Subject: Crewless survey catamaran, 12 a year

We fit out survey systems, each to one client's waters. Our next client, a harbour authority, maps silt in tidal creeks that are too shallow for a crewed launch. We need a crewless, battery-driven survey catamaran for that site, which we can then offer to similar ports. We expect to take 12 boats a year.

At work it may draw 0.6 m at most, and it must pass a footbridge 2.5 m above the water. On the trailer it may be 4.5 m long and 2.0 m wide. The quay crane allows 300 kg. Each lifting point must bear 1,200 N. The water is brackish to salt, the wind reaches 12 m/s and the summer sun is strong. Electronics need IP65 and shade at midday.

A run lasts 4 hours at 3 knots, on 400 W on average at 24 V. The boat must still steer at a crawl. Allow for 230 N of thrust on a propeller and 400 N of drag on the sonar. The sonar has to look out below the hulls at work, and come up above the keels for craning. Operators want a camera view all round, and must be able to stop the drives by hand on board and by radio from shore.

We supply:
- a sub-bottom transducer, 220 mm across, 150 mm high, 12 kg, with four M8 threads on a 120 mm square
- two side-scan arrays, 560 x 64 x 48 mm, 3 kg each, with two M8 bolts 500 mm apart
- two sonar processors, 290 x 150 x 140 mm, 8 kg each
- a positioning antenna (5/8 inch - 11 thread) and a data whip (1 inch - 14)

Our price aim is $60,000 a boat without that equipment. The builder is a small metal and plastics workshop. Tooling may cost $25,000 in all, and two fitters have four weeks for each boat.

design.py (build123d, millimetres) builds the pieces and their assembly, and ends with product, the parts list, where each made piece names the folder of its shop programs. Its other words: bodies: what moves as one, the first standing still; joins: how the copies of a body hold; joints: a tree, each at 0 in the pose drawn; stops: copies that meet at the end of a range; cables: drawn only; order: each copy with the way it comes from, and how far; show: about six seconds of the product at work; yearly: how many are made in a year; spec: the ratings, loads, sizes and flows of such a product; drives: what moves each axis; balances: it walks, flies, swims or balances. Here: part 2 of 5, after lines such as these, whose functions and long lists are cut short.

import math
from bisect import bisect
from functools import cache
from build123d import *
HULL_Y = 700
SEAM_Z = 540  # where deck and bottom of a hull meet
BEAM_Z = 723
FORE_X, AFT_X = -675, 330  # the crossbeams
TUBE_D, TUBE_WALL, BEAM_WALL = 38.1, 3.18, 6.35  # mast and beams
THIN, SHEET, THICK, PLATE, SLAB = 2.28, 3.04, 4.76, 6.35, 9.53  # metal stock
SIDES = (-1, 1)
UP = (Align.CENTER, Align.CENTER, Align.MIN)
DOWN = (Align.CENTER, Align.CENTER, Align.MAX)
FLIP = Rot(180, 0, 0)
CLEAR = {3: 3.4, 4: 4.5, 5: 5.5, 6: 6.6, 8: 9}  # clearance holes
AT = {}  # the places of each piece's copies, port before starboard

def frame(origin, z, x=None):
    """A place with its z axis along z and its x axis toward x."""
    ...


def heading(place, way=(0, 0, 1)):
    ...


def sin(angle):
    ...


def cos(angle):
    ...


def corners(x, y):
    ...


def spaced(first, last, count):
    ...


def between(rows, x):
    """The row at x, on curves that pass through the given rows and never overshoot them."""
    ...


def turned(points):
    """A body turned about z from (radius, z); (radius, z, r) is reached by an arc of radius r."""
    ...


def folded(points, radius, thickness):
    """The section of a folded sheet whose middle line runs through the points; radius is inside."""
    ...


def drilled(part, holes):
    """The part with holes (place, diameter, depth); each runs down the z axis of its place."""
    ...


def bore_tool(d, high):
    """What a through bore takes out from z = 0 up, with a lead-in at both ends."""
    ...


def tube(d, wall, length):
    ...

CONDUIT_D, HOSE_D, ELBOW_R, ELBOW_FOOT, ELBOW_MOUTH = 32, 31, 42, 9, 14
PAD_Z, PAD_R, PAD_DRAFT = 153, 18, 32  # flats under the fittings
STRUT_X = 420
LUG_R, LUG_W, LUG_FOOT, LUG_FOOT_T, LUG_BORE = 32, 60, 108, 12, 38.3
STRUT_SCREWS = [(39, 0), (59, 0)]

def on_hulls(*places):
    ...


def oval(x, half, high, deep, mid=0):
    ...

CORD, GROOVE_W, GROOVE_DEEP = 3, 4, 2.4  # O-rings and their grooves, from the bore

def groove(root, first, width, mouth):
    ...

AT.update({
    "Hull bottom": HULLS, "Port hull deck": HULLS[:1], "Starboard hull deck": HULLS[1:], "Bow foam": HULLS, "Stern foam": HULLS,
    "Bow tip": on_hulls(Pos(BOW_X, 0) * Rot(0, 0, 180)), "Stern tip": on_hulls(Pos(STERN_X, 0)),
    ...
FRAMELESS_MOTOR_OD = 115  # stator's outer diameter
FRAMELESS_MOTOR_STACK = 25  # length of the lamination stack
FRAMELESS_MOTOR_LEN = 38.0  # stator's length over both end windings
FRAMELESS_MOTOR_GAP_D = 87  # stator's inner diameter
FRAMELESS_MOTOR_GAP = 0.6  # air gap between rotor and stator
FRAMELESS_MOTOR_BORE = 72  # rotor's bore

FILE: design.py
FRAMELESS_MOTOR_RIM = 2.8  # bare rim on the stack's end faces, outside the windings
FRAMELESS_MOTOR_SLOTS = 24  # stator slots
FRAMELESS_MOTOR_POLES = 28  # rotor poles
FRAMELESS_MOTOR_HALL = 3  # Hall sensors, hung from a board over the upper windings down to the rotor's magnets; 0 if none
FRAMELESS_MOTOR_BOARD = 2.5  # height that the sensor board adds at +z
FRAMELESS_MOTOR_WIRE = 2.6  # phase lead's outer diameter
GUARD_D, GUARD_Z, GUARD_L = 280, 172, 76
PODS = [frame((STRUT_X, side * HULL_Y, GUARD_D / 2), (1, 0, 0), (0, 1, 0)) for side in SIDES]
POD_R, POD_BORE, POD_ROOM = 65, 116, 80
BARREL_FRONT, BARREL_END, SPIGOT_L = -52, 125, 24
WEB_FRONT, WEB_BACK = 28, 42
STATOR_Z, STATOR_D, STACK, ROTOR_BORE = 66, FRAMELESS_MOTOR_OD, FRAMELESS_MOTOR_STACK, FRAMELESS_MOTOR_BORE
FRONT_BEARING, AFT_BEARING, SEAL = (15, 32, 9), (17, 35, 10), (15, 26, 7)  # bore, outside, width; the bearings' seats are k5 and H7
AFT_BEARING_Z, SEAL_ZS, TAIL_END, NOSE_END = 131, (163, 174), 186, -122
HUB_SEAT, HUB_FRONT, HUB_BACK, KEY = 20, 62, 97, (6, 20)
PROP_SEAT, PROP_FRONT, PROP_BACK, PIN_Z, PIN = 12, 190, 238, 194, (4, 36)
# the hub floats between two washers, which take its thrust; the nut tightens on the shaft's step, and the pin carries torque alone
THRUST_WASHER, PROP_WASHER, PROP_FLOAT, PROP_THREAD = (18, 3, 1.2), (16, 3.8, 1.6), 0.5, 8
SHOULDER_Z = PROP_FRONT - THRUST_WASHER[2]
PROP_D, PROP_PITCH = 240, 135  # about 220 N and 4.2 N m at 1,300 rpm, tied up
BLADE = [(14, 36, 13), (35, 48, 12), (60, 60, 9), (85, 58, 6.2), (105, 42, 4), (115, 26, 2.8), (PROP_D / 2 - 0.5, 10, 2)]  # radius, chord, thickness
STRUT_WALL, STRUT_FOOT, STRUT_TOP, STRUT_HOLE = 4, 55, 724, 38.5
STRUT_L = STRUT_TOP - GUARD_D / 2 - STRUT_FOOT
POD_SCREW, SPIGOT_R = (5, 16), POD_BORE / 2 - 0.04
# the screws cross a wider mouth, which the O-rings pass without touching; a ramp behind it leads them into the seal bore
MOUTH_R, MOUTH_L, RAMP_L, SCREW_IN = 59, 11.5, 2.5, 7.5
NECK_R = MOUTH_R - 0.2
NOSE_GROOVE, TAIL_GROOVE = BARREL_FRONT + 15, BARREL_END - 19
LEAD_HOLES = [(Pos(0, side * 44, WEB_BACK), 16, WEB_BACK - WEB_FRONT) for side in SIDES]
STRUT_SEAT = (frame((0, POD_R, 0), (0, 1, 0)), STRUT_HOLE, 14)
STAY_ANGLES = (30, 150, 270)


def on_pods(*places):
    return [pod * place for pod in PODS for place in places]


def round_pod(z, radius):
    return [frame((radius * cos(a), radius * sin(a), z), (cos(a), sin(a), 0)) for a in range(45, 360, 90)]


def barrel_mouth(end, way):
    return [(MOUTH_R + 0.5, end), (MOUTH_R, end + way), (MOUTH_R, end + way * MOUTH_L), (POD_BORE / 2, end + way * (MOUTH_L + RAMP_L))]


def spigot(end, way):
    return [(r, end + way * z) for r, z in ((SPIGOT_R - 0.7, SPIGOT_L), (SPIGOT_R, SPIGOT_L - 2), (SPIGOT_R, MOUTH_L + 1.5), (NECK_R, MOUTH_L - 0.5), (NECK_R, 0), (POD_R, 0))]


NOSE_SCREWS, TAIL_SCREWS = round_pod(BARREL_FRONT + SCREW_IN, POD_R), round_pod(BARREL_END - SCREW_IN, POD_R)
BARREL_OUT = [(POD_R - 0.5, BARREL_FRONT), (POD_R, BARREL_FRONT + 0.5), (POD_R, BARREL_END - 0.5), (POD_R - 0.5, BARREL_END)]
BARREL_AFT_IN = [*barrel_mouth(BARREL_END, -1), (POD_BORE / 2, BARREL_END - SPIGOT_L - 2), (STATOR_D / 2 + 0.02, BARREL_END - SPIGOT_L - 4),
                 (STATOR_D / 2 + 0.02, STATOR_Z), (55.8, STATOR_Z), (55.8, WEB_BACK), (FRONT_BEARING[1] / 2 + 0.5, WEB_BACK), (FRONT_BEARING[1] / 2, WEB_BACK - 0.5),
                 (FRONT_BEARING[1] / 2, WEB_FRONT + 3), (13.5, WEB_FRONT + 3), (13.5, WEB_FRONT)]
NOSE_SEAT, FRONT_ROOM_R = SPIGOT_L + 2, POD_BORE / 2 - 0.5  # the seat lies next to the strut's weld, and is finished after it
BARREL_FRONT_IN = [*barrel_mouth(BARREL_FRONT, 1), (POD_BORE / 2, BARREL_FRONT + NOSE_SEAT),
                   (FRONT_ROOM_R, BARREL_FRONT + NOSE_SEAT), (FRONT_ROOM_R, WEB_FRONT)]


def make_pod_barrel():
    with BuildPart() as barrel:
        add(turned(BARREL_OUT + BARREL_AFT_IN + BARREL_FRONT_IN[::-1]))
        with Locations(*NOSE_SCREWS, *TAIL_SCREWS):
            CounterSinkHole(CLEAR[5] / 2, 5.6, depth=8, counter_sink_angle=90)
    return drilled(barrel.part, [*LEAD_HOLES, STRUT_SEAT])


def spigot_holes(screws):
    return [(screw * Pos(0, 0, NECK_R - POD_R), POD_SCREW[0], 14) for screw in screws]


NOSE_SPIGOT = spigot(BARREL_FRONT, 1)
NOSE_DOME = [(POD_R, BARREL_FRONT - 4), (18, NOSE_END, 70)]
NOSE_IN = [(POD_ROOM / 2, BARREL_FRONT + SPIGOT_L), (POD_ROOM / 2, -88), (28, -100), (12.5, -100)]
ANODE_HOLE = [(Pos(0, 0, NOSE_END) * FLIP, 6, 15)]


def make_pod_nose():
    with BuildPart() as nose:
        add(turned(NOSE_SPIGOT + NOSE_DOME + [(0, NOSE_END), (0, NOSE_IN[-1][1])] + NOSE_IN[::-1]))
        add(groove(POD_BORE / 2 - GROOVE_DEEP, NOSE_GROOVE, GROOVE_W, POD_BORE / 2), mode=Mode.SUBTRACT)
    return drilled(nose.part, spigot_holes(NOSE_SCREWS) + ANODE_HOLE)


TAIL_SPIGOT = spigot(BARREL_END, -1)
TAIL_CONE = [(POD_R, BARREL_END + 6), (26, TAIL_END)]
TAIL_IN = [(POD_ROOM / 2, BARREL_END - SPIGOT_L), (POD_ROOM / 2, BARREL_END + 1), (AFT_BEARING[1] / 2 + 0.5, BARREL_END + 1), (AFT_BEARING[1] / 2, BARREL_END + 1.5),
           (AFT_BEARING[1] / 2, AFT_BEARING_Z + AFT_BEARING[2]), (15, AFT_BEARING_Z + AFT_BEARING[2]), (15, 146), (SEAL[1] / 2, 152),
           (SEAL[1] / 2, SEAL_ZS[1] + SEAL[2]), (9, SEAL_ZS[1] + SEAL[2]), (9, TAIL_END)]
BORE_CLIP = (37, 1.5, 1.6, 3.4)  # groove, thickness, width of the groove, width of the ring
BEARING_CLIP, HUB_CLIP = (16.2, 1, 1.1, 2.3), (19, 1.2, 1.3, 2.6)


def make_pod_tail():
    with BuildPart() as tail:
        add(turned(TAIL_SPIGOT + TAIL_CONE + TAIL_IN[::-1]))
        add(groove(POD_BORE / 2 - GROOVE_DEEP, TAIL_GROOVE, GROOVE_W, POD_BORE / 2), mode=Mode.SUBTRACT)
        add(groove(BORE_CLIP[0] / 2, AFT_BEARING_Z - BORE_CLIP[2], BORE_CLIP[2], 17), mode=Mode.SUBTRACT)
    return drilled(tail.part, spigot_holes(TAIL_SCREWS))


SHAFT_FRONT, SHAFT_END, COLLAR_R, THREAD_Z = WEB_BACK - FRONT_BEARING[2] - 1, 253, 11.25, PROP_BACK + PROP_FLOAT
SHAFT_FORE = [(FRONT_BEARING[0] / 2 - 0.5, SHAFT_FRONT), (FRONT_BEARING[0] / 2, SHAFT_FRONT + 0.5), (FRONT_BEARING[0] / 2, WEB_BACK), (HUB_SEAT / 2 - 0.52, WEB_BACK),
              (HUB_SEAT / 2 - 0.02, WEB_BACK + 0.5), (HUB_SEAT / 2 - 0.02, HUB_BACK), (COLLAR_R, HUB_BACK)]
SHAFT_AFT = [(PROP_THREAD / 2 - 1, SHAFT_END), (PROP_THREAD / 2, SHAFT_END - 1), (PROP_THREAD / 2, THREAD_Z), (PROP_SEAT / 2 - 0.3, THREAD_Z), (PROP_SEAT / 2, THREAD_Z - 0.3), (PROP_SEAT / 2, SHOULDER_Z),
             (6.9, SHOULDER_Z), (SEAL[0] / 2, SHOULDER_Z - 2.2), (SEAL[0] / 2, 145), (AFT_BEARING[0] / 2 - 0.5, 145), (AFT_BEARING[0] / 2, 144.5),
             (AFT_BEARING[0] / 2, AFT_BEARING_Z), (COLLAR_R, AFT_BEARING_Z)]
SHAFT_GROOVES = [(HUB_CLIP[0] / 2, HUB_FRONT - HUB_CLIP[2], HUB_CLIP[2]), (BEARING_CLIP[0] / 2, AFT_BEARING_Z + AFT_BEARING[2], BEARING_CLIP[2]), (3.2, THREAD_Z, 2)]
KEY_Z, KEY_FLOOR, KEY_TOP = (HUB_FRONT + HUB_BACK) / 2, 6.5, 12.8
KEY_SEAT = frame((KEY_FLOOR, 0, KEY_Z), (1, 0, 0), (0, 0, 1))
PIN_HOLE = [(frame((PROP_SEAT / 2, 0, PIN_Z), (1, 0, 0)), PIN[0], PROP_SEAT)]


def make_propeller_shaft():
    with BuildPart() as shaft:
        add(turned([(0, SHAFT_FRONT), *SHAFT_FORE, *SHAFT_AFT[::-1], (0, SHAFT_END)]))
        for sizes in SHAFT_GROOVES:
            add(groove(*sizes, COLLAR_R), mode=Mode.SUBTRACT)
        with BuildSketch(Plane(KEY_SEAT)):
            SlotOverall(KEY[1], KEY[0])
        extrude(amount=KEY[0], mode=Mode.SUBTRACT)
    return drilled(shaft.part, PIN_HOLE)


ROTOR_BACK = STATOR_Z + STACK + 2
HUB_OUT = [(ROTOR_BORE / 2 - 0.52, HUB_FRONT), (ROTOR_BORE / 2 - 0.02, HUB_FRONT + 0.5), (ROTOR_BORE / 2 - 0.02, ROTOR_BACK), (38.5, ROTOR_BACK), (38.5, HUB_BACK)]
HUB_IN = [(HUB_SEAT / 2 + 0.3, HUB_FRONT), (HUB_SEAT / 2, HUB_FRONT + 0.3), (HUB_SEAT / 2, HUB_BACK)]
HUB_HOLES = [(Pos(24 * cos(a), 24 * sin(a), HUB_BACK), 14, HUB_BACK - HUB_FRONT) for a in range(30, 360, 60)]


def make_rotor_hub():
    with BuildPart() as hub:
        add(turned(HUB_OUT + HUB_IN[::-1]))
        with Locations((0, 0, KEY_Z)):
            Box(KEY_TOP, KEY[0], 50, align=(Align.MIN, Align.CENTER, Align.CENTER), mode=Mode.SUBTRACT)
    return drilled(hub.part, HUB_HOLES)


def make_key():
    with BuildPart() as key:
        with BuildSketch():
            SlotOverall(KEY[1], KEY[0])
        extrude(amount=KEY[0])
    return key.part


def make_frameless_motor_stack():
    with BuildPart() as stack:
        with Locations((0, 0, FRAMELESS_MOTOR_STACK / 2)):
            Cylinder(FRAMELESS_MOTOR_OD / 2, FRAMELESS_MOTOR_STACK)
            Cylinder(FRAMELESS_MOTOR_GAP_D / 2, FRAMELESS_MOTOR_STACK, mode=Mode.SUBTRACT)
        with Locations((0, 0, FRAMELESS_MOTOR_STACK / 2)):
            with PolarLocations(FRAMELESS_MOTOR_GAP_D / 2, FRAMELESS_MOTOR_SLOTS):
                Box(2.4, 1.2, FRAMELESS_MOTOR_STACK, mode=Mode.SUBTRACT)  # slot mouths between the teeth
    return stack.part


def make_frameless_motor_windings():
    tall = (FRAMELESS_MOTOR_LEN - FRAMELESS_MOTOR_STACK) / 2
    outer, inner = FRAMELESS_MOTOR_OD / 2 - FRAMELESS_MOTOR_RIM, FRAMELESS_MOTOR_GAP_D / 2 + 1.3
    with BuildPart() as windings:
        for z in (-tall / 2, FRAMELESS_MOTOR_STACK + tall / 2):
            with Locations((0, 0, z)):
                Cylinder(outer, tall)
                Cylinder(inner, tall, mode=Mode.SUBTRACT)
        ends = windings.edges().filter_by(GeomType.CIRCLE).group_by(Axis.Z)
        chamfer(ends[0] + ends[-1], tall * 0.3)
        for z in (-tall, FRAMELESS_MOTOR_STACK + tall):
            with Locations((0, 0, z)):
                with PolarLocations((outer + inner) / 2, FRAMELESS_MOTOR_SLOTS):
                    Box(outer - inner + 2, 0.5 + FRAMELESS_MOTOR_OD / 150, tall * 1.5, mode=Mode.SUBTRACT)  # between the coils
    return windings.part


def make_frameless_motor_rotor():
    outer = FRAMELESS_MOTOR_GAP_D / 2 - FRAMELESS_MOTOR_GAP
    with BuildPart() as rotor:
        with Locations((0, 0, FRAMELESS_MOTOR_STACK / 2)):
            Cylinder(outer, FRAMELESS_MOTOR_STACK + 4)  # the magnets stand 2 mm out at each end
            Cylinder(FRAMELESS_MOTOR_BORE / 2, FRAMELESS_MOTOR_STACK + 4, mode=Mode.SUBTRACT)
            with PolarLocations(outer, FRAMELESS_MOTOR_POLES):
                Box((outer - FRAMELESS_MOTOR_BORE / 2) * 1.1, 0.5, FRAMELESS_MOTOR_STACK + 4, mode=Mode.SUBTRACT)  # between the magnets
    return rotor.part


def make_frameless_motor_leads():
    top = (FRAMELESS_MOTOR_LEN + FRAMELESS_MOTOR_STACK) / 2
    mid = (FRAMELESS_MOTOR_OD / 2 - FRAMELESS_MOTOR_RIM + FRAMELESS_MOTOR_GAP_D / 2 + 1.3) / 2
    with BuildPart() as leads:
        for k in (-1, 0, 1):  # three phases; the first 15 mm of about 300
            with Locations(Location((0, 0, 0), (0, 0, 180 + (k + 0.5) * 360 / FRAMELESS_MOTOR_SLOTS)) * Location((mid, 0, top + 7.5))):
                Cylinder(FRAMELESS_MOTOR_WIRE / 2, 15)
        if FRAMELESS_MOTOR_HALL:
            with BuildPart(mode=Mode.ADD):
                with Locations((0, 0, top + 0.6)):
                    Cylinder(mid + 2, 1.2)
                    Cylinder(FRAMELESS_MOTOR_GAP_D / 2 + 0.4, 1.2, mode=Mode.SUBTRACT)
                    Box(FRAMELESS_MOTOR_OD, FRAMELESS_MOTOR_OD, 9, align=(Align.MAX, Align.CENTER, Align.CENTER), mode=Mode.SUBTRACT)
                for k in (-1, 0, 1):  # the sensors reach down beside the magnets' ends, 120 electrical degrees apart
                    with Locations(Location((0, 0, 0), (0, 0, k * 240 / FRAMELESS_MOTOR_POLES)) * Location((FRAMELESS_MOTOR_GAP_D / 2 + 0.65, 0, FRAMELESS_MOTOR_STACK + 0.2))):
                        Box(1, 2.8, top + 0.8 - FRAMELESS_MOTOR_STACK, align=(Align.CENTER, Align.CENTER, Align.MIN))
                for k in (-2, -1, 0, 1, 2):
                    with Locations((mid, k * 1.4, top + FRAMELESS_MOTOR_BOARD / 2)):
                        Box(1.2, 1.2, FRAMELESS_MOTOR_BOARD)  # pads of the five thin sensor leads
    return leads.part


def make_inner_ring(bore, outside, width):
    return tube(bore + 0.32 * (outside - bore), 0.16 * (outside - bore), width)


def make_outer_ring(bore, outside, width):
    shield, rim = bore / 2 + 0.16 * (outside - bore) + 0.1, outside / 2 - 0.16 * (outside - bore)
    return turned([(shield, 0.3), (rim, 0.3), (rim, 0), (outside / 2, 0), (outside / 2, width), (rim, width), (rim, width - 0.3), (shield, width - 0.3)])


def make_shaft_seal(bore, outside, w):
    r, out = bore / 2, outside / 2
    return turned([(out - 0.4, 0), (out, 0.7), (out, w - 0.7), (out - 0.4, w), (out - 1.4, w), (out - 1.5, 2), (r + 2, 2), (r + 2.5, 6), (r + 1.6, 6.6), (r, 5.2), (r, 4.9), (r + 1.4, 2), (r + 1.5, 0)])


def make_circlip(groove_d, thickness, _, width, way=1):
    """A ring on the floor of its groove, thinning toward its gap; way -1 for one in a bore."""
    with BuildPart() as ring:
        with BuildSketch():
            seat, free = (0, groove_d / 2), (0.2 * width * way, groove_d / 2 + 0.8 * width * way)
            for (off, radius), mode in zip((free, seat)[::way], (Mode.ADD, Mode.SUBTRACT)):
                with Locations((0, off)):
                    Circle(radius, mode=mode)
            Rectangle(1.4 * width, groove_d, align=(Align.CENTER, Align.MAX), mode=Mode.SUBTRACT)
        extrude(amount=thickness)
    return ring.part


@cache
def propeller():
    middle, sections = (PROP_FRONT + PROP_BACK) / 2, []
    for radius in spaced(BLADE[0][0], BLADE[-1][0], 22):
        chord, thickness = between(BLADE, radius)
        angle = math.degrees(math.atan(PROP_PITCH / (2 * math.pi * max(radius, 20))))
        sections.append(frame((0, radius, middle), (sin(angle), 0, cos(angle)), (0, 1, 0)) * oval(0, chord / 2, thickness / 2, thickness / 2))
    with BuildPart() as prop:
        add(turned([(0, PROP_FRONT), (25, PROP_FRONT), (24, middle + 12), (17, PROP_BACK), (0, PROP_BACK)]))
        with PolarLocations(0, 2):
            add(Solid.make_loft(sections))
        with Locations((0, 0, PROP_FRONT)):
            Cylinder(PROP_SEAT / 2 + 0.15, PROP_BACK - PROP_FRONT, align=UP, mode=Mode.SUBTRACT)
            Box(PIN[1] + 1, PIN[0] + 0.3, PIN_Z + PIN[0] / 2 + 1 - PROP_FRONT, align=UP, mode=Mode.SUBTRACT)  # takes the drive pin
    return prop.part


def make_port_propeller():
    with BuildPart() as prop:
        add(propeller().mirror(Plane.YZ))
    return prop.part


def make_starboard_propeller():
    return propeller()


def make_drive_pin():
    """Bears the motor's peak torque, and shears at about 35 N m, before hub or blades break."""
    return turned([(0, 0), (1.6, 0), (PIN[0] / 2, 0.4), (PIN[0] / 2, PIN[1] - 0.4), (1.6, PIN[1]), (0, PIN[1])])


def make_anode():
    return turned([(3.3, 0), (18, 0), (16, 8), (11, 14), (6, 14), (6, 6), (3.3, 6)])


def make_guard_ring():
    with BuildPart() as ring:
        add(tube(GUARD_D, SHEET, GUARD_L))
        Box(0.2, GUARD_D, GUARD_L, align=(Align.CENTER, Align.MIN, Align.MIN), mode=Mode.SUBTRACT)  # welded seam
    return ring.part


def make_guard_stay():
    (r0, z0), (r1, z1) = TAIL_CONE
    cone = lambda z: (r0 + (r1 - r0) * (z - z0) / (z1 - z0), z)
    reach = math.sqrt((GUARD_D / 2 - SHEET) ** 2 - (THICK / 2) ** 2)
    with BuildPart() as stay:
        with BuildSketch() as outline:
            Polygon(cone(140), (reach, GUARD_Z), (reach, GUARD_Z + 20), cone(172), align=None)
            fillet(outline.vertices(), 0.8)
        extrude(amount=THICK)
    return stay.part


STRUT_THREAD = [(Pos(0, 0, STRUT_L), CONDUIT_D, 18)]


def make_thruster_strut():
    return drilled(tube(TUBE_D, STRUT_WALL, STRUT_L), STRUT_THREAD)


COLLAR_H, COLLAR_OUT, SLIT, COLLAR_EAR, COLLAR_PIN, CLAMP_BORE = 22, 28, 4.4, 15, 35, 38.12
STRUT_CLAMP_HOLES = [(Pos(x, y, COLLAR_H), CLEAR[8], COLLAR_H) for x, y in STRUT_SCREWS]
STRUT_PINCH = [(frame((COLLAR_EAR, COLLAR_PIN, COLLAR_H / 2), (1, 0, 0)), CLEAR[8], COLLAR_EAR), (frame((0, COLLAR_PIN, COLLAR_H / 2), (1, 0, 0)), 8, COLLAR_EAR)]


def strut_clamp_outline():
    with BuildSketch() as outline:
        Circle(COLLAR_OUT)
        Rectangle(2 * COLLAR_EAR, COLLAR_PIN + 10, align=(Align.CENTER, Align.MIN))
        SlotCenterPoint((STRUT_SCREWS[1][0] / 2, 0), STRUT_SCREWS[1], 24)
        fillet([v for v in outline.vertices() if abs(math.hypot(v.X, v.Y) - COLLAR_OUT) < 0.01 and min(abs(v.X), abs(v.Y)) > 1], 6)
    return outline.sketch


def make_strut_clamp():
    with BuildPart() as clamp:
        extrude(strut_clamp_outline(), COLLAR_H)
        add(bore_tool(CLAMP_BORE, COLLAR_H), mode=Mode.SUBTRACT)
        Box(SLIT, 2 * COLLAR_PIN, COLLAR_H, align=(Align.CENTER, Align.MIN, Align.MIN), mode=Mode.SUBTRACT)
    return drilled(clamp.part, STRUT_CLAMP_HOLES + STRUT_PINCH)


MOTOR_SEAT = frame((0, 0, STATOR_Z + STACK), (0, 0, -1), (0, -1, 0))  # its leads face the upper hole in the web
AT.update({
    **{name: PODS for name in ("Pod barrel", "Pod nose", "Pod tail", "Propeller shaft", "Rotor hub")},
    "Port propeller": PODS[:1], "Starboard propeller": PODS[1:],
    **{f"Thruster {part}": on_pods(MOTOR_SEAT) for part in ("stator", "windings", "motor leads", "rotor")}, "Hub key": on_pods(KEY_SEAT),
    **{f"Front bearing {ring} ring": on_pods(Pos(0, 0, WEB_BACK - FRONT_BEARING[2])) for ring in ("inner", "outer")},
    **{f"Aft bearing {ring} ring": on_pods(Pos(0, 0, AFT_BEARING_Z)) for ring in ("inner", "outer")},
    "Shaft seal": on_pods(*[Pos(0, 0, z) for z in SEAL_ZS]),
    "Bore circlip": on_pods(Pos(0, 0, AFT_BEARING_Z - BORE_CLIP[1])), "Bearing circlip": on_pods(Pos(0, 0, AFT_BEARING_Z + AFT_BEARING[2])),
    "Hub circlip": on_pods(Pos(0, 0, HUB_FRONT - HUB_CLIP[1])),
    "Pod O-ring": on_pods(*[Pos(0, 0, z + GROOVE_W / 2) for z in (NOSE_GROOVE, TAIL_GROOVE)]),
    "Pod screw": on_pods(*NOSE_SCREWS, *TAIL_SCREWS),
    "Drive pin": on_pods(frame((-PIN[1] / 2, 0, PIN_Z), (1, 0, 0))),
    "Thrust washer": on_pods(Pos(0, 0, SHOULDER_Z)), "Propeller washer": on_pods(Pos(0, 0, THREAD_Z)), "Propeller nut": on_pods(Pos(0, 0, THREAD_Z + PROP_WASHER[2])),
    "Anode": on_pods(Pos(0, 0, NOSE_END) * FLIP), "Anode screw": on_pods(Pos(0, 0, NOSE_END - 6) * FLIP),
    "Guard ring": on_pods(Pos(0, 0, GUARD_Z)),
    "Guard stay": on_pods(*[Rot(0, 0, a) * frame((0, THICK / 2, 0), (0, -1, 0), (1, 0, 0)) for a in STAY_ANGLES]),
    "Thruster strut": on_pods(frame((0, STRUT_FOOT, 0), (0, 1, 0))),
    "Strut clamp": on_hulls(Pos(STRUT_X, 0, PAD_Z)),
    "Strut clamp screw": on_hulls(*[Pos(STRUT_X + x, y, PAD_Z + COLLAR_H) for x, y in STRUT_SCREWS]),
    "Strut pinch screw": on_hulls(Pos(STRUT_X, 0, PAD_Z) * STRUT_PINCH[0][0]),
    **{name: on_hulls(Pos(STRUT_X, 0, STRUT_TOP - SEAM_Z)) for name in ("Strut socket", "Strut plug")},
})


# ---------------------------------------------------------------- beams and deck
BEAM_L = 2 * HULL_Y + LUG_W
BEAM_HOLES = [(frame((TUBE_D / 2, 0, z), (1, 0, 0)), 8.5, TUBE_D) for z in (LUG_W / 2, BEAM_L - LUG_W / 2)]
BLOCK_L, BLOCK_H, BLOCK_W, BLOCK_BOLT = 74, 24, 25.4, 27  # tube clamp; its height counts from the bore
BLOCK_HOLES = [(frame((side * BLOCK_BOLT, BLOCK_H, BLOCK_W / 2), (0, 1, 0)), CLEAR[6], 2 * BLOCK_H) for side in SIDES]
RAIL_W, RAIL_H, RAIL_WALL = 25.4, 38.1, 2
INNER_Y, OUTER_Y, CROSS_XS = 265, 400, (405, 580, 778)
DECK_FRONT, DECK_STEP, DECK_END, DECK_HALF, DECK_AFT_HALF = -715, 370, 835, 415, 330
RAIL_Z = BEAM_Z + BLOCK_H + RAIL_H / 2
DECK_Z = BEAM_Z + BLOCK_H + RAIL_H + SHEET
RAIL_YS = (-OUTER_Y, -INNER_Y, INNER_Y, OUTER_Y)
RAIL_BOLT_XS = [beam + side * BLOCK_BOLT for beam in (FORE_X, AFT_X) for side in SIDES]
RAIL_ACCESS = 11  # through deck and upper wall: the bolts' heads bear on the rails' lower wall
RAIL_HOLES = [(Pos(x, 0, RAIL_H / 2), d, depth) for d, depth in ((RAIL_ACCESS, RAIL_WALL), (CLEAR[6], RAIL_H)) for x in RAIL_BOLT_XS]
DECK_GLANDS, GLAND_HOLE = [(-590, -305), (-350, 330)], 16.4  # the leak sensors' leads
LANE_Y, LANE_PITCH, TIE_XS = 250, 8, (-150, 110)  # the leads that lie along the deck
CROSS_L = 2 * INNER_Y - RAIL_W
VENT_D, VENT_END = 5, 28  # at both ends of each tube that welding closes: vents for the weld, drains for the baths and the sea
CROSS_DRAINS = [(Pos(side * (CROSS_L / 2 - VENT_END), 0, -RAIL_H / 2) * FLIP, VENT_D, RAIL_WALL) for side in SIDES]
BASE_BOLT_Y = 40  # the sonar's base is bolted through the first two cross rails; all three are drilled alike
CROSS_HOLES = [(Pos(side * BASE_BOLT_Y, 0, RAIL_H / 2), CLEAR[6], RAIL_H) for side in SIDES]
BEAM_PIN = (6, 12)  # locates and clocks each beam in its inner port clamp from above, where the beam is in compression
BEAM_PIN_HOLE = (frame((0, TUBE_D / 2, BEAM_L / 2 + INNER_Y), (0, 1, 0)), BEAM_PIN[0], BEAM_WALL + 1)
BLOCK_PIN_HOLE = (frame((0, BLOCK_H, BLOCK_W / 2), (0, 1, 0)), BEAM_PIN[0], BLOCK_H - TUBE_D / 2 + 1)


def make_crossbeam():
    return drilled(tube(TUBE_D, BEAM_WALL, BEAM_L), [*BEAM_HOLES, BEAM_PIN_HOLE])


def make_beam_plug():
    """Its cone leads the beam into a hull's lug."""
    r = TUBE_D / 2 - BEAM_WALL
    return turned([(0, 0), (r - 2, 0), (r - 2, -18), (r - 0.6, -18), (r + 0.4, -16), (r + 0.4, 0), (TUBE_D / 2 - 0.1, 0), (TUBE_D / 2 - 3, 4), (0, 4)])


def tube_clamp_outline():
    with BuildSketch() as outline:
        Rectangle(BLOCK_L, 2 * BLOCK_H)
        chamfer(outline.vertices(), 3)
    return outline.sketch


def make_tube_clamp():
    with BuildPart() as clamp:
        extrude(tube_clamp_outline(), BLOCK_W)
        add(bore_tool(CLAMP_BORE, BLOCK_W), mode=Mode.SUBTRACT)
        Box(BLOCK_L, SLIT, BLOCK_W, align=(Align.MIN, Align.CENTER, Align.MIN), mode=Mode.SUBTRACT)
    return drilled(clamp.part, [*BLOCK_HOLES, BLOCK_PIN_HOLE])


def rail(first, last):
    with BuildPart() as piece:
        with BuildSketch(Plane.YZ.offset(first)):
            Rectangle(RAIL_W, RAIL_H)
            Rectangle(RAIL_W - 2 * RAIL_WALL, RAIL_H - 2 * RAIL_WALL, mode=Mode.SUBTRACT)
        extrude(amount=last - first)
    return piece.part


def make_inner_rail():
    return drilled(rail(DECK_FRONT, DECK_END), RAIL_HOLES)


def make_outer_rail():
    return drilled(rail(DECK_FRONT, DECK_STEP), RAIL_HOLES)


def make_cross_rail():
    return drilled(rail(-CROSS_L / 2, CROSS_L / 2), CROSS_DRAINS + CROSS_HOLES)


def make_deck_plate():
    edge = [(DECK_FRONT, DECK_HALF), (DECK_STEP, DECK_HALF), (DECK_STEP + 85, DECK_AFT_HALF), (DECK_END, DECK_AFT_HALF)]
    feet = [(place * Pos(x, y)).position for kind, place in BOXES for x, y in BOX[kind]["feet"]]
    with BuildPart() as plate:
        with BuildSketch() as flat:
            Polygon(*[(x, -y) for x, y in edge], *edge[::-1], align=None)
            fillet(flat.vertices(), 6)
            with Locations(*[(x, y) for x in RAIL_BOLT_XS for y in RAIL_YS]):
                Circle(RAIL_ACCESS / 2, mode=Mode.SUBTRACT)
            with Locations(*[(p.X, p.Y) for p in feet], *[(SONAR_X + x, y) for x, y in BASE_BOLTS]):
                Circle(CLEAR[6] / 2, mode=Mode.SUBTRACT)
            with Locations(*DECK_GLANDS):
                Circle(GLAND_HOLE / 2, mode=Mode.SUBTRACT)
            with Locations(*[(STOP_X + x, STOP_Y + y) for x, y in STOP_FEET]):
                Circle(CLEAR[4] / 2, mode=Mode.SUBTRACT)
            with Locations((SONAR_X, 0)):
                RectangleRounded(SONAR_WAY, SONAR_WAY, 4, mode=Mode.SUBTRACT)
            with Locations((SONAR_X + LIFT_X, 0)):
                Circle(LIFT_WAY / 2, mode=Mode.SUBTRACT)
            with Locations(*[(x, side * (INNER_Y + OUTER_Y) / 2) for x in (-510, -430, -270, -190, 170, 250) for side in SIDES]):
                SlotOverall(80, 30, rotation=90, mode=Mode.SUBTRACT)  # drains
        extrude(amount=SHEET)
    return plate.part


def make_deck_tie():
    with BuildPart() as tie:
        Box(28, 28, 1, align=UP)
        with BuildSketch(Plane.YZ):
            with Locations((0, 4)):
                SlotOverall(2 * LANE_PITCH + 8, 8)
                SlotOverall(2 * LANE_PITCH + 6, 6, mode=Mode.SUBTRACT)
        extrude(amount=2.4, both=True)
    return tie.part


BEAMS = [frame((x, BEAM_L / 2, BEAM_Z), (0, -1, 0), (1, 0, 0)) for x in (FORE_X, AFT_X)]
AT.update({
    "Crossbeam": BEAMS, "Beam pin": [Pos(x, -INNER_Y, BEAM_Z + BLOCK_H) for x in (FORE_X, AFT_X)],
    "Beam plug": [frame((x, side * BEAM_L / 2, BEAM_Z), (0, side, 0)) for side in SIDES for x in (FORE_X, AFT_X)],
    "Tube clamp": [frame((x, y + BLOCK_W / 2, BEAM_Z), (0, -1, 0), (1, 0, 0)) for x in (FORE_X, AFT_X) for y in RAIL_YS],
    "Inner rail": [Pos(0, side * INNER_Y, RAIL_Z) for side in SIDES], "Outer rail": [Pos(0, side * OUTER_Y, RAIL_Z) for side in SIDES],
    "Cross rail": [Pos(x, 0, RAIL_Z) * Rot(0, 0, 90) for x in CROSS_XS], "Deck plate": [Pos(0, 0, DECK_Z - SHEET)],
    "Rail bolt": [Pos(x, y, BEAM_Z + BLOCK_H + RAIL_WALL) for x in RAIL_BOLT_XS for y in RAIL_YS],
    "Rail nut": [Pos(x, y, BEAM_Z - BLOCK_H) * FLIP for x in RAIL_BOLT_XS for y in RAIL_YS],
    "Deck gland": [Pos(x, y, DECK_Z) for x, y in DECK_GLANDS], "Deck gland nut": [Pos(x, y, DECK_Z - SHEET) * FLIP for x, y in DECK_GLANDS],
    "Deck tie": [Pos(x, side * (LANE_Y + LANE_PITCH), DECK_Z) for side in SIDES for x in TIE_XS],
})


# ---------------------------------------------------------------- mast and hoops
FORK_R, FORK_W, FORK_PIN, FORK_EAR, FORK_ROOT, FORK_GAP, TONGUE = 27, 30, 46, 12, 24, 6.6, 6.5
FORK_HOLES = [(frame((FORK_PIN, FORK_EAR, 0), (0, 1, 0)), 8.2, 2 * FORK_EAR)]
FORK_PINCH = [(frame((x, COLLAR_PIN, 0), (1, 0, 0)), d, COLLAR_EAR) for x, d in ((COLLAR_EAR, CLEAR[8]), (0, 8))]
EYE_SHOULDER, EYE_BODY, EYE_SPIGOT = 24, 48, 25
HOOP_D, HOOP_WALL, HOOP_R = 25.4, 2, 115
EYE_HOLES = [(frame((0, TONGUE / 2, 0), (0, 1, 0)), 8.2, TONGUE)]
LEG_FOOT_Y, LEG_HEAD_Y, LEG_HEAD_Z, BRACE_FOOT_Y, BRACE_HEAD_Z = 652, 30, 1828, 640, 1450
FORE_HOOP, AFT_HOOP = (FORE_X, 588, 405, -16.5), (AFT_X, 600, 674, 37.5)  # beam, half width, reach from the beam, lean aft


def fork_outline():
    with BuildSketch() as outline:
        Circle(FORK_R)
        Rectangle(FORK_PIN + FORK_EAR, 2 * FORK_EAR, align=(Align.MIN, Align.CENTER))
        Rectangle(2 * COLLAR_EAR, COLLAR_PIN + 10, align=(Align.CENTER, Align.MIN))
        fillet([v for v in outline.vertices() if abs(math.hypot(v.X, v.Y) - FORK_R) < 0.01 and min(abs(v.X), abs(v.Y)) > 1], 6)
        chamfer(outline.vertices().group_by(Axis.X)[-1] + outline.vertices().group_by(Axis.Y)[-1], 2)
    return outline.sketch


def make_fork_clamp():
    """A screw draws the ring shut on its tube; a bolt of their own draws the ears onto the eye."""
    with BuildPart() as fork:
        extrude(fork_outline(), FORK_W / 2, both=True)
        with Locations((0, 0, -FORK_W / 2)):
            add(bore_tool(CLAMP_BORE, FORK_W), mode=Mode.SUBTRACT)
        with BuildSketch():
            Rectangle(SLIT, 2 * COLLAR_PIN, align=(Align.CENTER, Align.MIN))
            with Locations((FORK_ROOT + FORK_PIN / 2, 0)):
                SlotOverall(FORK_PIN, FORK_GAP)
        extrude(amount=FORK_W / 2, both=True, mode=Mode.SUBTRACT)
    return drilled(fork.part, FORK_HOLES + FORK_PINCH)


EYE_R, EYE_PLUG = 15, TUBE_D / 2 - TUBE_WALL - 0.1
EYE_NOSE = [(0, -EYE_R), (EYE_R, 0, -EYE_R), (EYE_R, EYE_SHOULDER), (TUBE_D / 2, EYE_SHOULDER + 12)]
EYE_TAIL = [(EYE_PLUG - 1, EYE_BODY + EYE_SPIGOT), (EYE_PLUG, EYE_BODY + EYE_SPIGOT - 1), (EYE_PLUG, EYE_BODY), (TUBE_D / 2, EYE_BODY)]


def make_mast_eye():
    with BuildPart() as end:
        add(turned(EYE_NOSE + EYE_TAIL[::-1] + [(0, EYE_TAIL[0][1])]))
        with Locations(*[(0, side * (TONGUE / 2 + 10), EYE_SHOULDER) for side in SIDES]):
            Box(TUBE_D, 20, 2 * EYE_SHOULDER, align=DOWN, mode=Mode.SUBTRACT)
    return drilled(end.part, EYE_HOLES)


SOCKET_W, SOCKET_TOP, SOCKET_BORE, HOOP_FOOT, HOOP_BOLT = 34, 75, 25.8, 28, 50  # heights count from the beam's axis
SOCKET_SEAT = (frame((SOCKET_TOP, 0, 0), (1, 0, 0)), SOCKET_BORE, SOCKET_TOP - HOOP_FOOT)
SOCKET_BOLT = (Pos(HOOP_BOLT, 0, SOCKET_W / 2), 6.2, SOCKET_W)
SOCKET_PINCH = [(frame((-COLLAR_PIN, COLLAR_EAR, 0), (0, 1, 0)), CLEAR[8], COLLAR_EAR), (frame((-COLLAR_PIN, 0, 0), (0, 1, 0)), 8, COLLAR_EAR)]


def socket_outline():
    with BuildSketch() as outline:
        Circle(FORK_R)
        Rectangle(SOCKET_TOP, SOCKET_W, align=(Align.MIN, Align.CENTER))
        Rectangle(COLLAR_PIN + 10, 2 * COLLAR_EAR, align=(Align.MAX, Align.CENTER))
        fillet([v for v in outline.vertices() if abs(v.X) < FORK_R], 6)
        chamfer(outline.vertices().group_by(Axis.X)[0] + outline.vertices().group_by(Axis.X)[-1], 2)
    return outline.sketch

def make_hoop_socket():
    """Holds a hoop at its lean by gripping the beam."""
    with BuildPart() as socket:
        extrude(socket_outline(), SOCKET_W / 2, both=True)
        with Locations((0, 0, -SOCKET_W / 2)):
            add(bore_tool(CLAMP_BORE, SOCKET_W), mode=Mode.SUBTRACT)
        Box(2 * COLLAR_PIN, SLIT, SOCKET_W, align=(Align.MAX, Align.CENTER, Align.CENTER), mode=Mode.SUBTRACT)
    return drilled(socket.part, [SOCKET_SEAT, SOCKET_BOLT, *SOCKET_PINCH])


def leg_ends(side):
    return Vector(AFT_X, side * LEG_FOOT_Y, BEAM_Z + FORK_PIN), Vector(AFT_X, side * LEG_HEAD_Y, LEG_HEAD_Z)


def on_leg(side, z):
    foot, head = leg_ends(side)
    return foot + (head - foot) * ((z - foot.Z) / (head.Z - foot.Z))


def pin(fork):
    return (fork * Pos(FORK_PIN, 0)).position


def brace_forks(side):
    """The forks on beam and leg, each turned until its ears point at the other's bolt."""
    foot, head = leg_ends(side)
    low, high = Vector(FORE_X, side * BRACE_FOOT_Y, BEAM_Z), on_leg(side, BRACE_HEAD_Z)
    aim = high
    for _ in range(6):
        lower = frame(low, (0, -1, 0), aim - low)
        upper = frame(high, (foot - head) * side, pin(lower) - high)
        aim = pin(upper)
    return lower, upper


def eye_in(fork, toward):
    """An eye on the fork's bolt, pointing at a point."""
    way = toward - pin(fork)
    return frame(pin(fork), way, Plane(fork).y_dir.cross(way))


def shaft_between(a, b):
    """The tube between two eyes; its x axis lies along the boat as far as it can."""
    return frame(a + (b - a).normalized() * EYE_BODY, b - a, (1, 0, 0))


def hoop_frame(beam, half, reach, lean):
    return frame((beam, 0, BEAM_Z), (sin(lean), 0, cos(lean)), (0, 1, 0))


LEG_FORKS = [frame((AFT_X, side * LEG_FOOT_Y, BEAM_Z), (0, 1, 0), (0, 0, 1)) for side in SIDES]
BRACE_FORKS = [brace_forks(side) for side in SIDES]
SOCKETS = [hoop_frame(*hoop) * frame((side * hoop[1], 0, 0), (side, 0, 0), (0, 0, 1)) for hoop in (FORE_HOOP, AFT_HOOP) for side in SIDES]
FORKS = LEG_FORKS + [pair[0] for pair in BRACE_FORKS] + [pair[1] for pair in BRACE_FORKS]
LEGS = [shaft_between(*leg_ends(side)) for side in SIDES]
BRACES = [shaft_between(pin(lower), pin(upper)) for lower, upper in BRACE_FORKS]
LEG_L = round((leg_ends(1)[1] - leg_ends(1)[0]).length - 2 * EYE_BODY, 2)
BRACE_L = round((pin(BRACE_FORKS[1][1]) - pin(BRACE_FORKS[1][0])).length - 2 * EYE_BODY, 2)
CAMERA_Z = 1545
LEG_CLAMPS = [frame(on_leg(side, CAMERA_Z), heading(leg), Vector(1, 0, 0).cross(heading(leg))) for side, leg in zip(SIDES, LEGS)]  # y aft
LEG_CLAMP_FACES = [clamp * frame((side * BLOCK_BOLT, BLOCK_H, 0), (0, 1, 0)) for clamp in LEG_CLAMPS for side in SIDES]


def tube_vents(length):
    """Just past the eyes' spigots, on the aft side of a leg and the underside of a brace."""
    return [(frame((TUBE_D / 2, 0, z), (1, 0, 0)), VENT_D, TUBE_WALL + 1) for z in (VENT_END, length - VENT_END)]


def make_mast_leg():
    return drilled(tube(TUBE_D, TUBE_WALL, LEG_L), tube_vents(LEG_L))


def make_mast_brace():
    return drilled(tube(TUBE_D, TUBE_WALL, BRACE_L), tube_vents(BRACE_L))


TIE_ALONG, TIE_ANGLES = BRACE_L - 52, (74, 90, 106)  # the three leads from aloft are tied to the port brace
TIE_W, TIE_T = 4.8, 1.3


def beside_brace(k, along):
    return ((TUBE_D / 2 + 3) * cos(TIE_ANGLES[k]), (TUBE_D / 2 + 3) * sin(TIE_ANGLES[k]), along)


def make_brace_tie():
    with BuildSketch() as bundle:
        Circle(TUBE_D / 2)
        with Locations(beside_brace(0, 0), beside_brace(2, 0)):
            Circle(3.8)
        make_hull()
    with BuildPart() as tie:
        with BuildSketch():
            offset(bundle.sketch, TIE_T)
            add(bundle.sketch, mode=Mode.SUBTRACT)
        extrude(amount=TIE_W / 2, both=True)
    return tie.part


def hoop_holes(half):
    return [(frame((side * (half + HOOP_D / 2), 0, HOOP_BOLT), (side, 0, 0)), SOCKET_BOLT[1], HOOP_D) for side in SIDES]


def hoop(beam, half, reach, lean):
    with BuildPart() as bow:
        with BuildLine(Plane.XZ) as path:
            FilletPolyline((-half, HOOP_FOOT), (-half, reach), (half, reach), (half, HOOP_FOOT), radius=HOOP_R)
        with BuildSketch(Plane.XY.offset(HOOP_FOOT)):
            with Locations((-half, 0)):
                Circle(HOOP_D / 2)
                Circle(HOOP_D / 2 - HOOP_WALL, mode=Mode.SUBTRACT)
        sweep(path=path.line)
    return drilled(bow.part, hoop_holes(half))


def make_fore_hoop():
    return hoop(*FORE_HOOP)


def make_aft_hoop():
    return hoop(*AFT_HOOP)


HEAD = Pos(AFT_X + TONGUE / 2, 0, LEG_HEAD_Z)  # the masthead's face that the eyes lie on
HEAD_W, HEAD_RISE, HEAD_DROP, HEAD_REACH, WHIP_RAKE = 96, 56, 14, 62, 4
WHIP_SEAT = Pos(THICK / 2, 0, HEAD_RISE) * Rot(0, WHIP_RAKE, 0) * Pos(-36, 22, THICK / 2)
HEAD_HOLES = [(frame((THICK, side * LEG_HEAD_Y, 0), (1, 0, 0)), 8.4, THICK) for side in SIDES]
WHIP_D, WHIP_L, WHIP_THREAD, WHIP_PITCH, MOUNT_H = 30, 854, 25.4, 25.4 / 14, 8  # 1 inch - 14 marine antenna base
MOUNT_TOP = [(WHIP_THREAD / 2 - 1.5, MOUNT_H + 22), (WHIP_THREAD / 2, MOUNT_H + 20.5), (WHIP_THREAD / 2, MOUNT_H), (16, MOUNT_H)]
MOUNT_STUD = [(6.8, -17), (8, -15.8), (8, 0), (16, 0)]
MOUNT_GROOVES, MOUNT_BORE = [(11.3, MOUNT_H, 4), (6.8, -3, 3)], 8


def make_masthead():
    with BuildPart() as head:
        with BuildSketch(Plane.XZ):
            add(folded([(THICK / 2, -HEAD_DROP), (THICK / 2, HEAD_RISE), (THICK / 2 - HEAD_REACH * cos(WHIP_RAKE), HEAD_RISE + HEAD_REACH * sin(WHIP_RAKE))], 6, THICK))
        extrude(amount=HEAD_W / 2, both=True)
        chamfer(head.edges().filter_by(Axis.X).group_by(Axis.Z)[0], 8)
    return drilled(head.part, HEAD_HOLES + [(WHIP_SEAT, 16.4, THICK)])


def make_whip_mount():
    with BuildPart() as mount:
        add(turned([(MOUNT_BORE / 2, MOUNT_STUD[0][1]), *MOUNT_STUD, *MOUNT_TOP[::-1], (MOUNT_BORE / 2, MOUNT_TOP[0][1])]))
        for sizes in MOUNT_GROOVES:
            add(groove(*sizes, 13), mode=Mode.SUBTRACT)
    return mount.part


def make_whip_antenna():
    r = WHIP_D / 2
    return turned([(WHIP_THREAD / 2, 0), (r + 1, 0), (r + 1, 60), (r, 62), (r - 1, WHIP_L - 4), (r - 4, WHIP_L), (0, WHIP_L), (0, 25), (WHIP_THREAD / 2, 25)])


POLE_LEAN, POLE_L, POLE_BOLTS, SPOT_FACE = 9, 391, (22, 122), 1.5
POLE_PLATE = frame((AFT_X - BLOCK_H - SLAB, on_leg(-1, CAMERA_Z).Y, CAMERA_Z), (1, 0, 0), (0, 1, 0))
POLE = frame((POLE_PLATE.position.X - HOOP_D / 2, -214, 1478), (0, sin(POLE_LEAN), cos(POLE_LEAN)), (1, 0, 0))
POLE_HOLES = [(frame((-HOOP_D / 2, 0, z), (-1, 0, 0)), CLEAR[6], HOOP_D) for z in POLE_BOLTS]
POLE_SPOTS = [(place, 11.1, SPOT_FACE) for place, *_ in POLE_HOLES]
POLE_PLATE_HOLES = [(Pos(p.X, p.Y, SLAB), 6, SLAB) for p in [(POLE_PLATE.inverse() * at).position for at in [POLE * Pos(0, 0, z) for z in POLE_BOLTS] + LEG_CLAMP_FACES[:2]]]
GNSS_D, GNSS_THREAD, GNSS_PITCH = 226, 15.875, 25.4 / 11  # 5/8 inch - 11 survey antenna thread
POLE_TOP = [(GNSS_THREAD / 2 - 1.5, POLE_L + 20), (GNSS_THREAD / 2, POLE_L + 18.5), (GNSS_THREAD / 2, POLE_L), (HOOP_D / 2, POLE_L)]
POLE_GROOVE = (6.3, POLE_L, 5)


def make_antenna_pole():
    with BuildPart() as pole:
        add(turned([(0, 0), (HOOP_D / 2, 0), *POLE_TOP[::-1], (0, POLE_TOP[0][1])]))
        add(groove(*POLE_GROOVE, 9), mode=Mode.SUBTRACT)
    return drilled(pole.part, POLE_HOLES + POLE_SPOTS)


def make_pole_plate():
    with BuildPart() as plate:
        with BuildSketch():
            with Locations(*[(place.position.X, place.position.Y) for place, *_ in POLE_PLATE_HOLES]):
                Circle(13)
            make_hull()
        extrude(amount=SLAB)
    return drilled(plate.part, POLE_PLATE_HOLES)


GNSS_PLUG, ADAPTER_D, ADAPTER_L = (22, -42), 34, 30


def make_antenna_adapter():
    r, stud = ADAPTER_D / 2, GNSS_THREAD / 2
    return turned([(0, 23), (stud, 23), (stud, 0), (r - 2, 0), (r, 2), (r, ADAPTER_L - 8), (r - 3, ADAPTER_L - 5), (r - 3, ADAPTER_L), (stud, ADAPTER_L),
                   (stud, ADAPTER_L + 18.5), (stud - 1.5, ADAPTER_L + 20), (0, ADAPTER_L + 20)])


def make_gnss_antenna():
    r = GNSS_D / 2
    with BuildPart() as antenna:
        add(turned([(GNSS_THREAD / 2, 0), (20, 0), (26, 14), (r - 22, 20), (r - 3, 28), (r, 34), (r - 3, 41), (r - 30, 48), (0, 60, -300), (0, 23), (GNSS_THREAD / 2, 23)]))
        with Locations((*GNSS_PLUG, 0)):
            Cylinder(7, 18, align=UP)
    return antenna.part


# the blue radio and the lamp ride on a clamp on the starboard brace
RADIO_ALONG, RADIO_D, RADIO_H, RADIO_U, RADIO_FOOT, RADIO_OFF, RADIO_WHIP = 0.83, 66, 190, 94, -58, 36, 435
LAMP_D, LAMP_H, LAMP_U, LAMP_SHELF, LAMP_OFF = 48, 58, 8, 48, 36
BRACE_WAY = Plane(BRACES[1]).z_dir
RADIO_OUT = Vector(0, 0, 1).cross(BRACE_WAY).normalized()
RADIO_CLAMP = frame(BRACES[1].position + BRACE_WAY * (RADIO_ALONG * BRACE_L), BRACE_WAY, RADIO_OUT.cross(BRACE_WAY))
RADIO_PLATE = frame(RADIO_CLAMP.position + RADIO_OUT * BLOCK_H, (0, 0, 1), BRACE_WAY)  # x along the brace, y outboard
RADIO_BOLTS = [RADIO_CLAMP * frame((side * BLOCK_BOLT, BLOCK_H + SHEET, 0), (0, 1, 0)) for side in SIDES]
RADIO_SCREWS = [frame((RADIO_U, 0, z), (0, -1, 0)) for z in (-28, 20)]
LAMP_SCREWS = [Pos(LAMP_U + side * 14, LAMP_OFF, LAMP_SHELF - SHEET) * FLIP for side in SIDES]


def make_radio_bracket():
    with BuildPart() as bracket:
        with BuildSketch(Plane.YZ.offset(LAMP_U)):
            add(folded([(SHEET / 2, -40), (SHEET / 2, LAMP_SHELF - SHEET / 2), (LAMP_OFF + 26, LAMP_SHELF - SHEET / 2)], SHEET, SHEET))
        extrude(amount=38, both=True)
        with BuildSketch(Plane.XZ):
            Polygon((LAMP_U + 38, -40), (RADIO_U + 16, -40), (RADIO_U + 16, 32), (LAMP_U + 38, 32), align=None)
        extrude(amount=-SHEET)
    return drilled(bracket.part, [(RADIO_PLATE.inverse() * bolt, CLEAR[6], SHEET) for bolt in RADIO_BOLTS]
                   + [(place, CLEAR[5], SHEET) for place in RADIO_SCREWS] + [(place, CLEAR[4], SHEET) for place in LAMP_SCREWS]
                   + [(Pos(LAMP_U, LAMP_OFF, LAMP_SHELF), 8, SHEET)])


RADIO_HOLES = [(frame((0, SHEET - RADIO_OFF, place.position.Z - RADIO_FOOT), (0, -1, 0)), 5, 12) for place in RADIO_SCREWS]
LAMP_HOLES = [(Pos(side * 14, 0) * FLIP, 4, 10) for side in SIDES]


def make_stop_radio():
    r = RADIO_D / 2 - 0.5
    with BuildPart() as radio:
        add(turned([(0, 0), (r, 0), (r, RADIO_H - 12), (r - 12, RADIO_H, -12), (0, RADIO_H)]))
        with Locations((0, SHEET - RADIO_OFF, 8)):
            Box(24, 12, RADIO_H - 20, align=(Align.CENTER, Align.MIN, Align.MIN))
    return drilled(radio.part, RADIO_HOLES)


def make_radio_whip():
    return turned([(0, 0), (11, 0), (11, 55), (7, 85), (4, 88), (3, RADIO_WHIP), (0, RADIO_WHIP)])


def make_lamp():
    r = LAMP_D / 2
    return drilled(turned([(0, 0), (r, 0), (r, 20), (r - 2, 22), (r - 3, LAMP_H - 10), (r - 13, LAMP_H, -10), (0, LAMP_H)]), LAMP_HOLES)


AT.update({
    "Fork clamp": FORKS, "Fork screw": [fork * FORK_PINCH[0][0] for fork in FORKS],
    "Fork bolt": [fork * FORK_HOLES[0][0] for fork in FORKS],
    "Fork nut": [fork * FORK_HOLES[0][0] * Pos(0, 0, -2 * FORK_EAR) * FLIP for fork in FORKS],
    "Mast leg": LEGS, "Mast brace": BRACES, "Brace tie": [BRACES[0] * Pos(0, 0, TIE_ALONG)], "Brace band": [BRACES[1] * Pos(0, 0, TIE_ALONG)],
    "Mast eye": [frame(a, b - a, Vector(1, 0, 0).cross(b - a)) for side in SIDES for a, b in (leg_ends(side), leg_ends(side)[::-1])]
                + [eye_in(a, pin(b)) for pair in BRACE_FORKS for a, b in (pair, pair[::-1])],
    "Hoop socket": SOCKETS, "Socket screw": [socket * SOCKET_PINCH[0][0] for socket in SOCKETS],
    "Hoop bolt": [socket * SOCKET_BOLT[0] * Pos(0, 0, -SOCKET_W) * FLIP for socket in SOCKETS], "Hoop nut": [socket * SOCKET_BOLT[0] for socket in SOCKETS],
    "Fore hoop": [hoop_frame(*FORE_HOOP)], "Aft hoop": [hoop_frame(*AFT_HOOP)],
    "Masthead": [HEAD], "Masthead bolt": [HEAD * place * Pos(0, 0, -THICK - TONGUE) * FLIP for place, *_ in HEAD_HOLES],
    "Masthead nut": [HEAD * place for place, *_ in HEAD_HOLES],
    "Whip mount": [HEAD * WHIP_SEAT], "Whip nut": [HEAD * WHIP_SEAT * Pos(0, 0, -THICK) * FLIP], "Whip antenna": [HEAD * WHIP_SEAT * Pos(0, 0, MOUNT_H)],
    "Antenna pole": [POLE], "Pole plate": [POLE_PLATE], "Pole screw": [POLE * place * Pos(0, 0, -SPOT_FACE) for place, *_ in POLE_HOLES],
    "Antenna adapter": [POLE * Pos(0, 0, POLE_L)], "GNSS antenna": [POLE * Pos(0, 0, POLE_L + ADAPTER_L)],
    "Radio bracket": [RADIO_PLATE], "Radio clamp bolt": RADIO_BOLTS,
    "Radio clamp nut": [bolt * Pos(0, 0, -SHEET - 2 * BLOCK_H) * FLIP for bolt in RADIO_BOLTS],
    "Stop radio": [RADIO_PLATE * Pos(RADIO_U, RADIO_OFF, RADIO_FOOT)], "Radio whip": [RADIO_PLATE * Pos(RADIO_U, RADIO_OFF, RADIO_FOOT + RADIO_H)],
    "Radio screw": [RADIO_PLATE * place for place in RADIO_SCREWS],
    "Lamp": [RADIO_PLATE * Pos(LAMP_U, LAMP_OFF, LAMP_SHELF)], "Lamp screw": [RADIO_PLATE * place for place in LAMP_SCREWS],
})
AT["Tube clamp"] += [clamp * Pos(0, 0, -BLOCK_W / 2) for clamp in (RADIO_CLAMP, *LEG_CLAMPS)]


# ---------------------------------------------------------------- camera (origin: middle of the housing's open back; z forward, y up)
CASE_W, CASE_H, CASE_L, CASE_R, CASE_WALL = 150, 156, 142, 22, 5
CAMERA = frame((358, 0, CAMERA_Z), (-1, 0, 0), (0, -1, 0))
CASE_SCREWS = corners(63, 66)
FOAM_T, PAD_D, PAD_H = 3, 9, 2  # a printed case bears on pads round its inserts, which set the squeeze of its gasket
EYE_UP, DOME_D, DOME_WALL, DOME_FLANGE, BEZEL, BEZEL_SCREWS = 10, 88, 2.5, 102, (124, 116, 3), corners(47, 43)
VISOR_OVER, VISOR_LIP, VISOR_T, VISOR_SCREWS = 56, 16, 1.9, [(0, 25), (0, 110)]
# The whole housing pans on a hollow spindle, and the camera tilts behind the dome
PAN_Z, TILT_Z, ARM_GAP, ARM_W, BAR_L, BAR_W, BAR_SPACER = 92, 126, 1.5, 50, 460, 48, 45
PAN = frame((0, -CASE_H / 2, PAN_Z), (0, 1, 0), (0, 0, -1))  # on the housing's underside; z up, x aft
BAR = Pos(AFT_X + BLOCK_H + BAR_SPACER, 0, CAMERA_Z)
BAR_TOP, BAR_UNDER = [(204, BAR_W / 2), (130, -28)], [(150, -62), (196, -BAR_W / 2)]  # the bar dips, so that the camera sees astern over it
PAN_SEAL, PAN_BEARING, PAN_CLIP, PAN_BEARING_ZS = (17, 30, 7), (15, 24, 5), (14.3, 1, 1.1, 2.2), (8, 17)
PAN_HUB_D, PAN_HUB_TOP, PAN_SEAL_DEEP = 38, PAN_BEARING_ZS[1] + PAN_BEARING[2], 7.4
SPINDLE_SEAT, SPINDLE_FLANGE, SPINDLE_BOSS, SPINDLE_TOP, SPINDLE_BORE, SPINDLE_FLAT, FLAT_L = -ARM_GAP - PLATE, 4, 7, 35, 6, 6, 10
SPINDLE_END = SPINDLE_SEAT - SPINDLE_FLANGE - SPINDLE_BOSS
SPINDLE_SCREWS = [Pos(15 * cos(a), 15 * sin(a), SPINDLE_SEAT - SPINDLE_FLANGE) * FLIP for a in (0, 120, 240)]
SERVO, SERVO_AXIS, HORN, HORN_SCREWS, SERVO_SCREWS = (34, 20, 23), 9.5, (16, 3), [(-5, 0), (5, 0)], [(-4, 0), (19, 0)]
BRACKET_T, FRAME_T, LINK_TOP, FRAME_X, CRADLE_OFF, BALL_D = 3, 5, 58, 54, 14, 44
LINK_SCREW = frame((SPINDLE_FLAT + FRAME_T, 0, SPINDLE_TOP - FLAT_L / 2), (1, 0, 0))
PAN_SERVO = PAN * Pos(0, 0, LINK_TOP + HORN[1] + SERVO[2]) * FLIP  # upside down: its horn stands still, and its case turns with the housing
TILT_SERVO = frame((FRAME_X, EYE_UP, TILT_Z), (-1, 0, 0), (0, 0, -1))
CRADLE = TILT_SERVO * Pos(0, 0, SERVO[2] + HORN[1])
BALL_SEAT, BALL_SCREWS = frame((CRADLE_OFF, 0, CRADLE.position.X), (-1, 0, 0), (0, 1, 0)), [(-8, 0), (8, 0)]
FRAME_SCREWS, FRAME_SEAT = [(FRAME_X + 10, EYE_UP + side * 18.5) for side in SIDES], CASE_L - 12
ARM = BAR.inverse() * CAMERA * PAN
ARM_THREADS = [(ARM * place * Pos(0, 0, -SPINDLE_FLANGE), 4, PLATE) for place in SPINDLE_SCREWS]
BAR_BOLTS = [face * Pos(0, 0, BAR_SPACER + PLATE) for face in LEG_CLAMP_FACES]


def make_camera_bar():
    """A bar across the mast legs with an arm folded forward under the housing; the spindle slides into the arm's slot."""
    axis, low = ARM.position.X, ARM.position.Z - ARM_GAP - PLATE / 2
    with BuildPart() as bar:
        with BuildSketch(Plane.YZ) as outline:
            half = [*BAR_UNDER, (BAR_L / 2, -BAR_W / 2), (BAR_L / 2, BAR_W / 2), *BAR_TOP]
            Polygon(*half, *[(-y, z) for y, z in half[::-1]], align=None)
            fillet(outline.vertices(), 8)
        extrude(amount=PLATE)
        with BuildSketch(Plane.XZ):
            add(folded([(PLATE / 2, BAR_UNDER[0][1] + PLATE), (PLATE / 2, low), (axis - 20, low)], 9.5, PLATE))
        extrude(amount=ARM_W / 2, both=True)
        chamfer(bar.edges().filter_by(Axis.Z).group_by(Axis.X)[0], 6)
        with BuildSketch(Plane.XY.offset(low)):
            SlotCenterPoint((axis - 20, 0), (axis, 0), PAN_SEAL[0] + 0.6)
        extrude(amount=PLATE, both=True, mode=Mode.SUBTRACT)
    return drilled(bar.part, ARM_THREADS + [(BAR.inverse() * bolt, CLEAR[6], PLATE) for bolt in BAR_BOLTS])
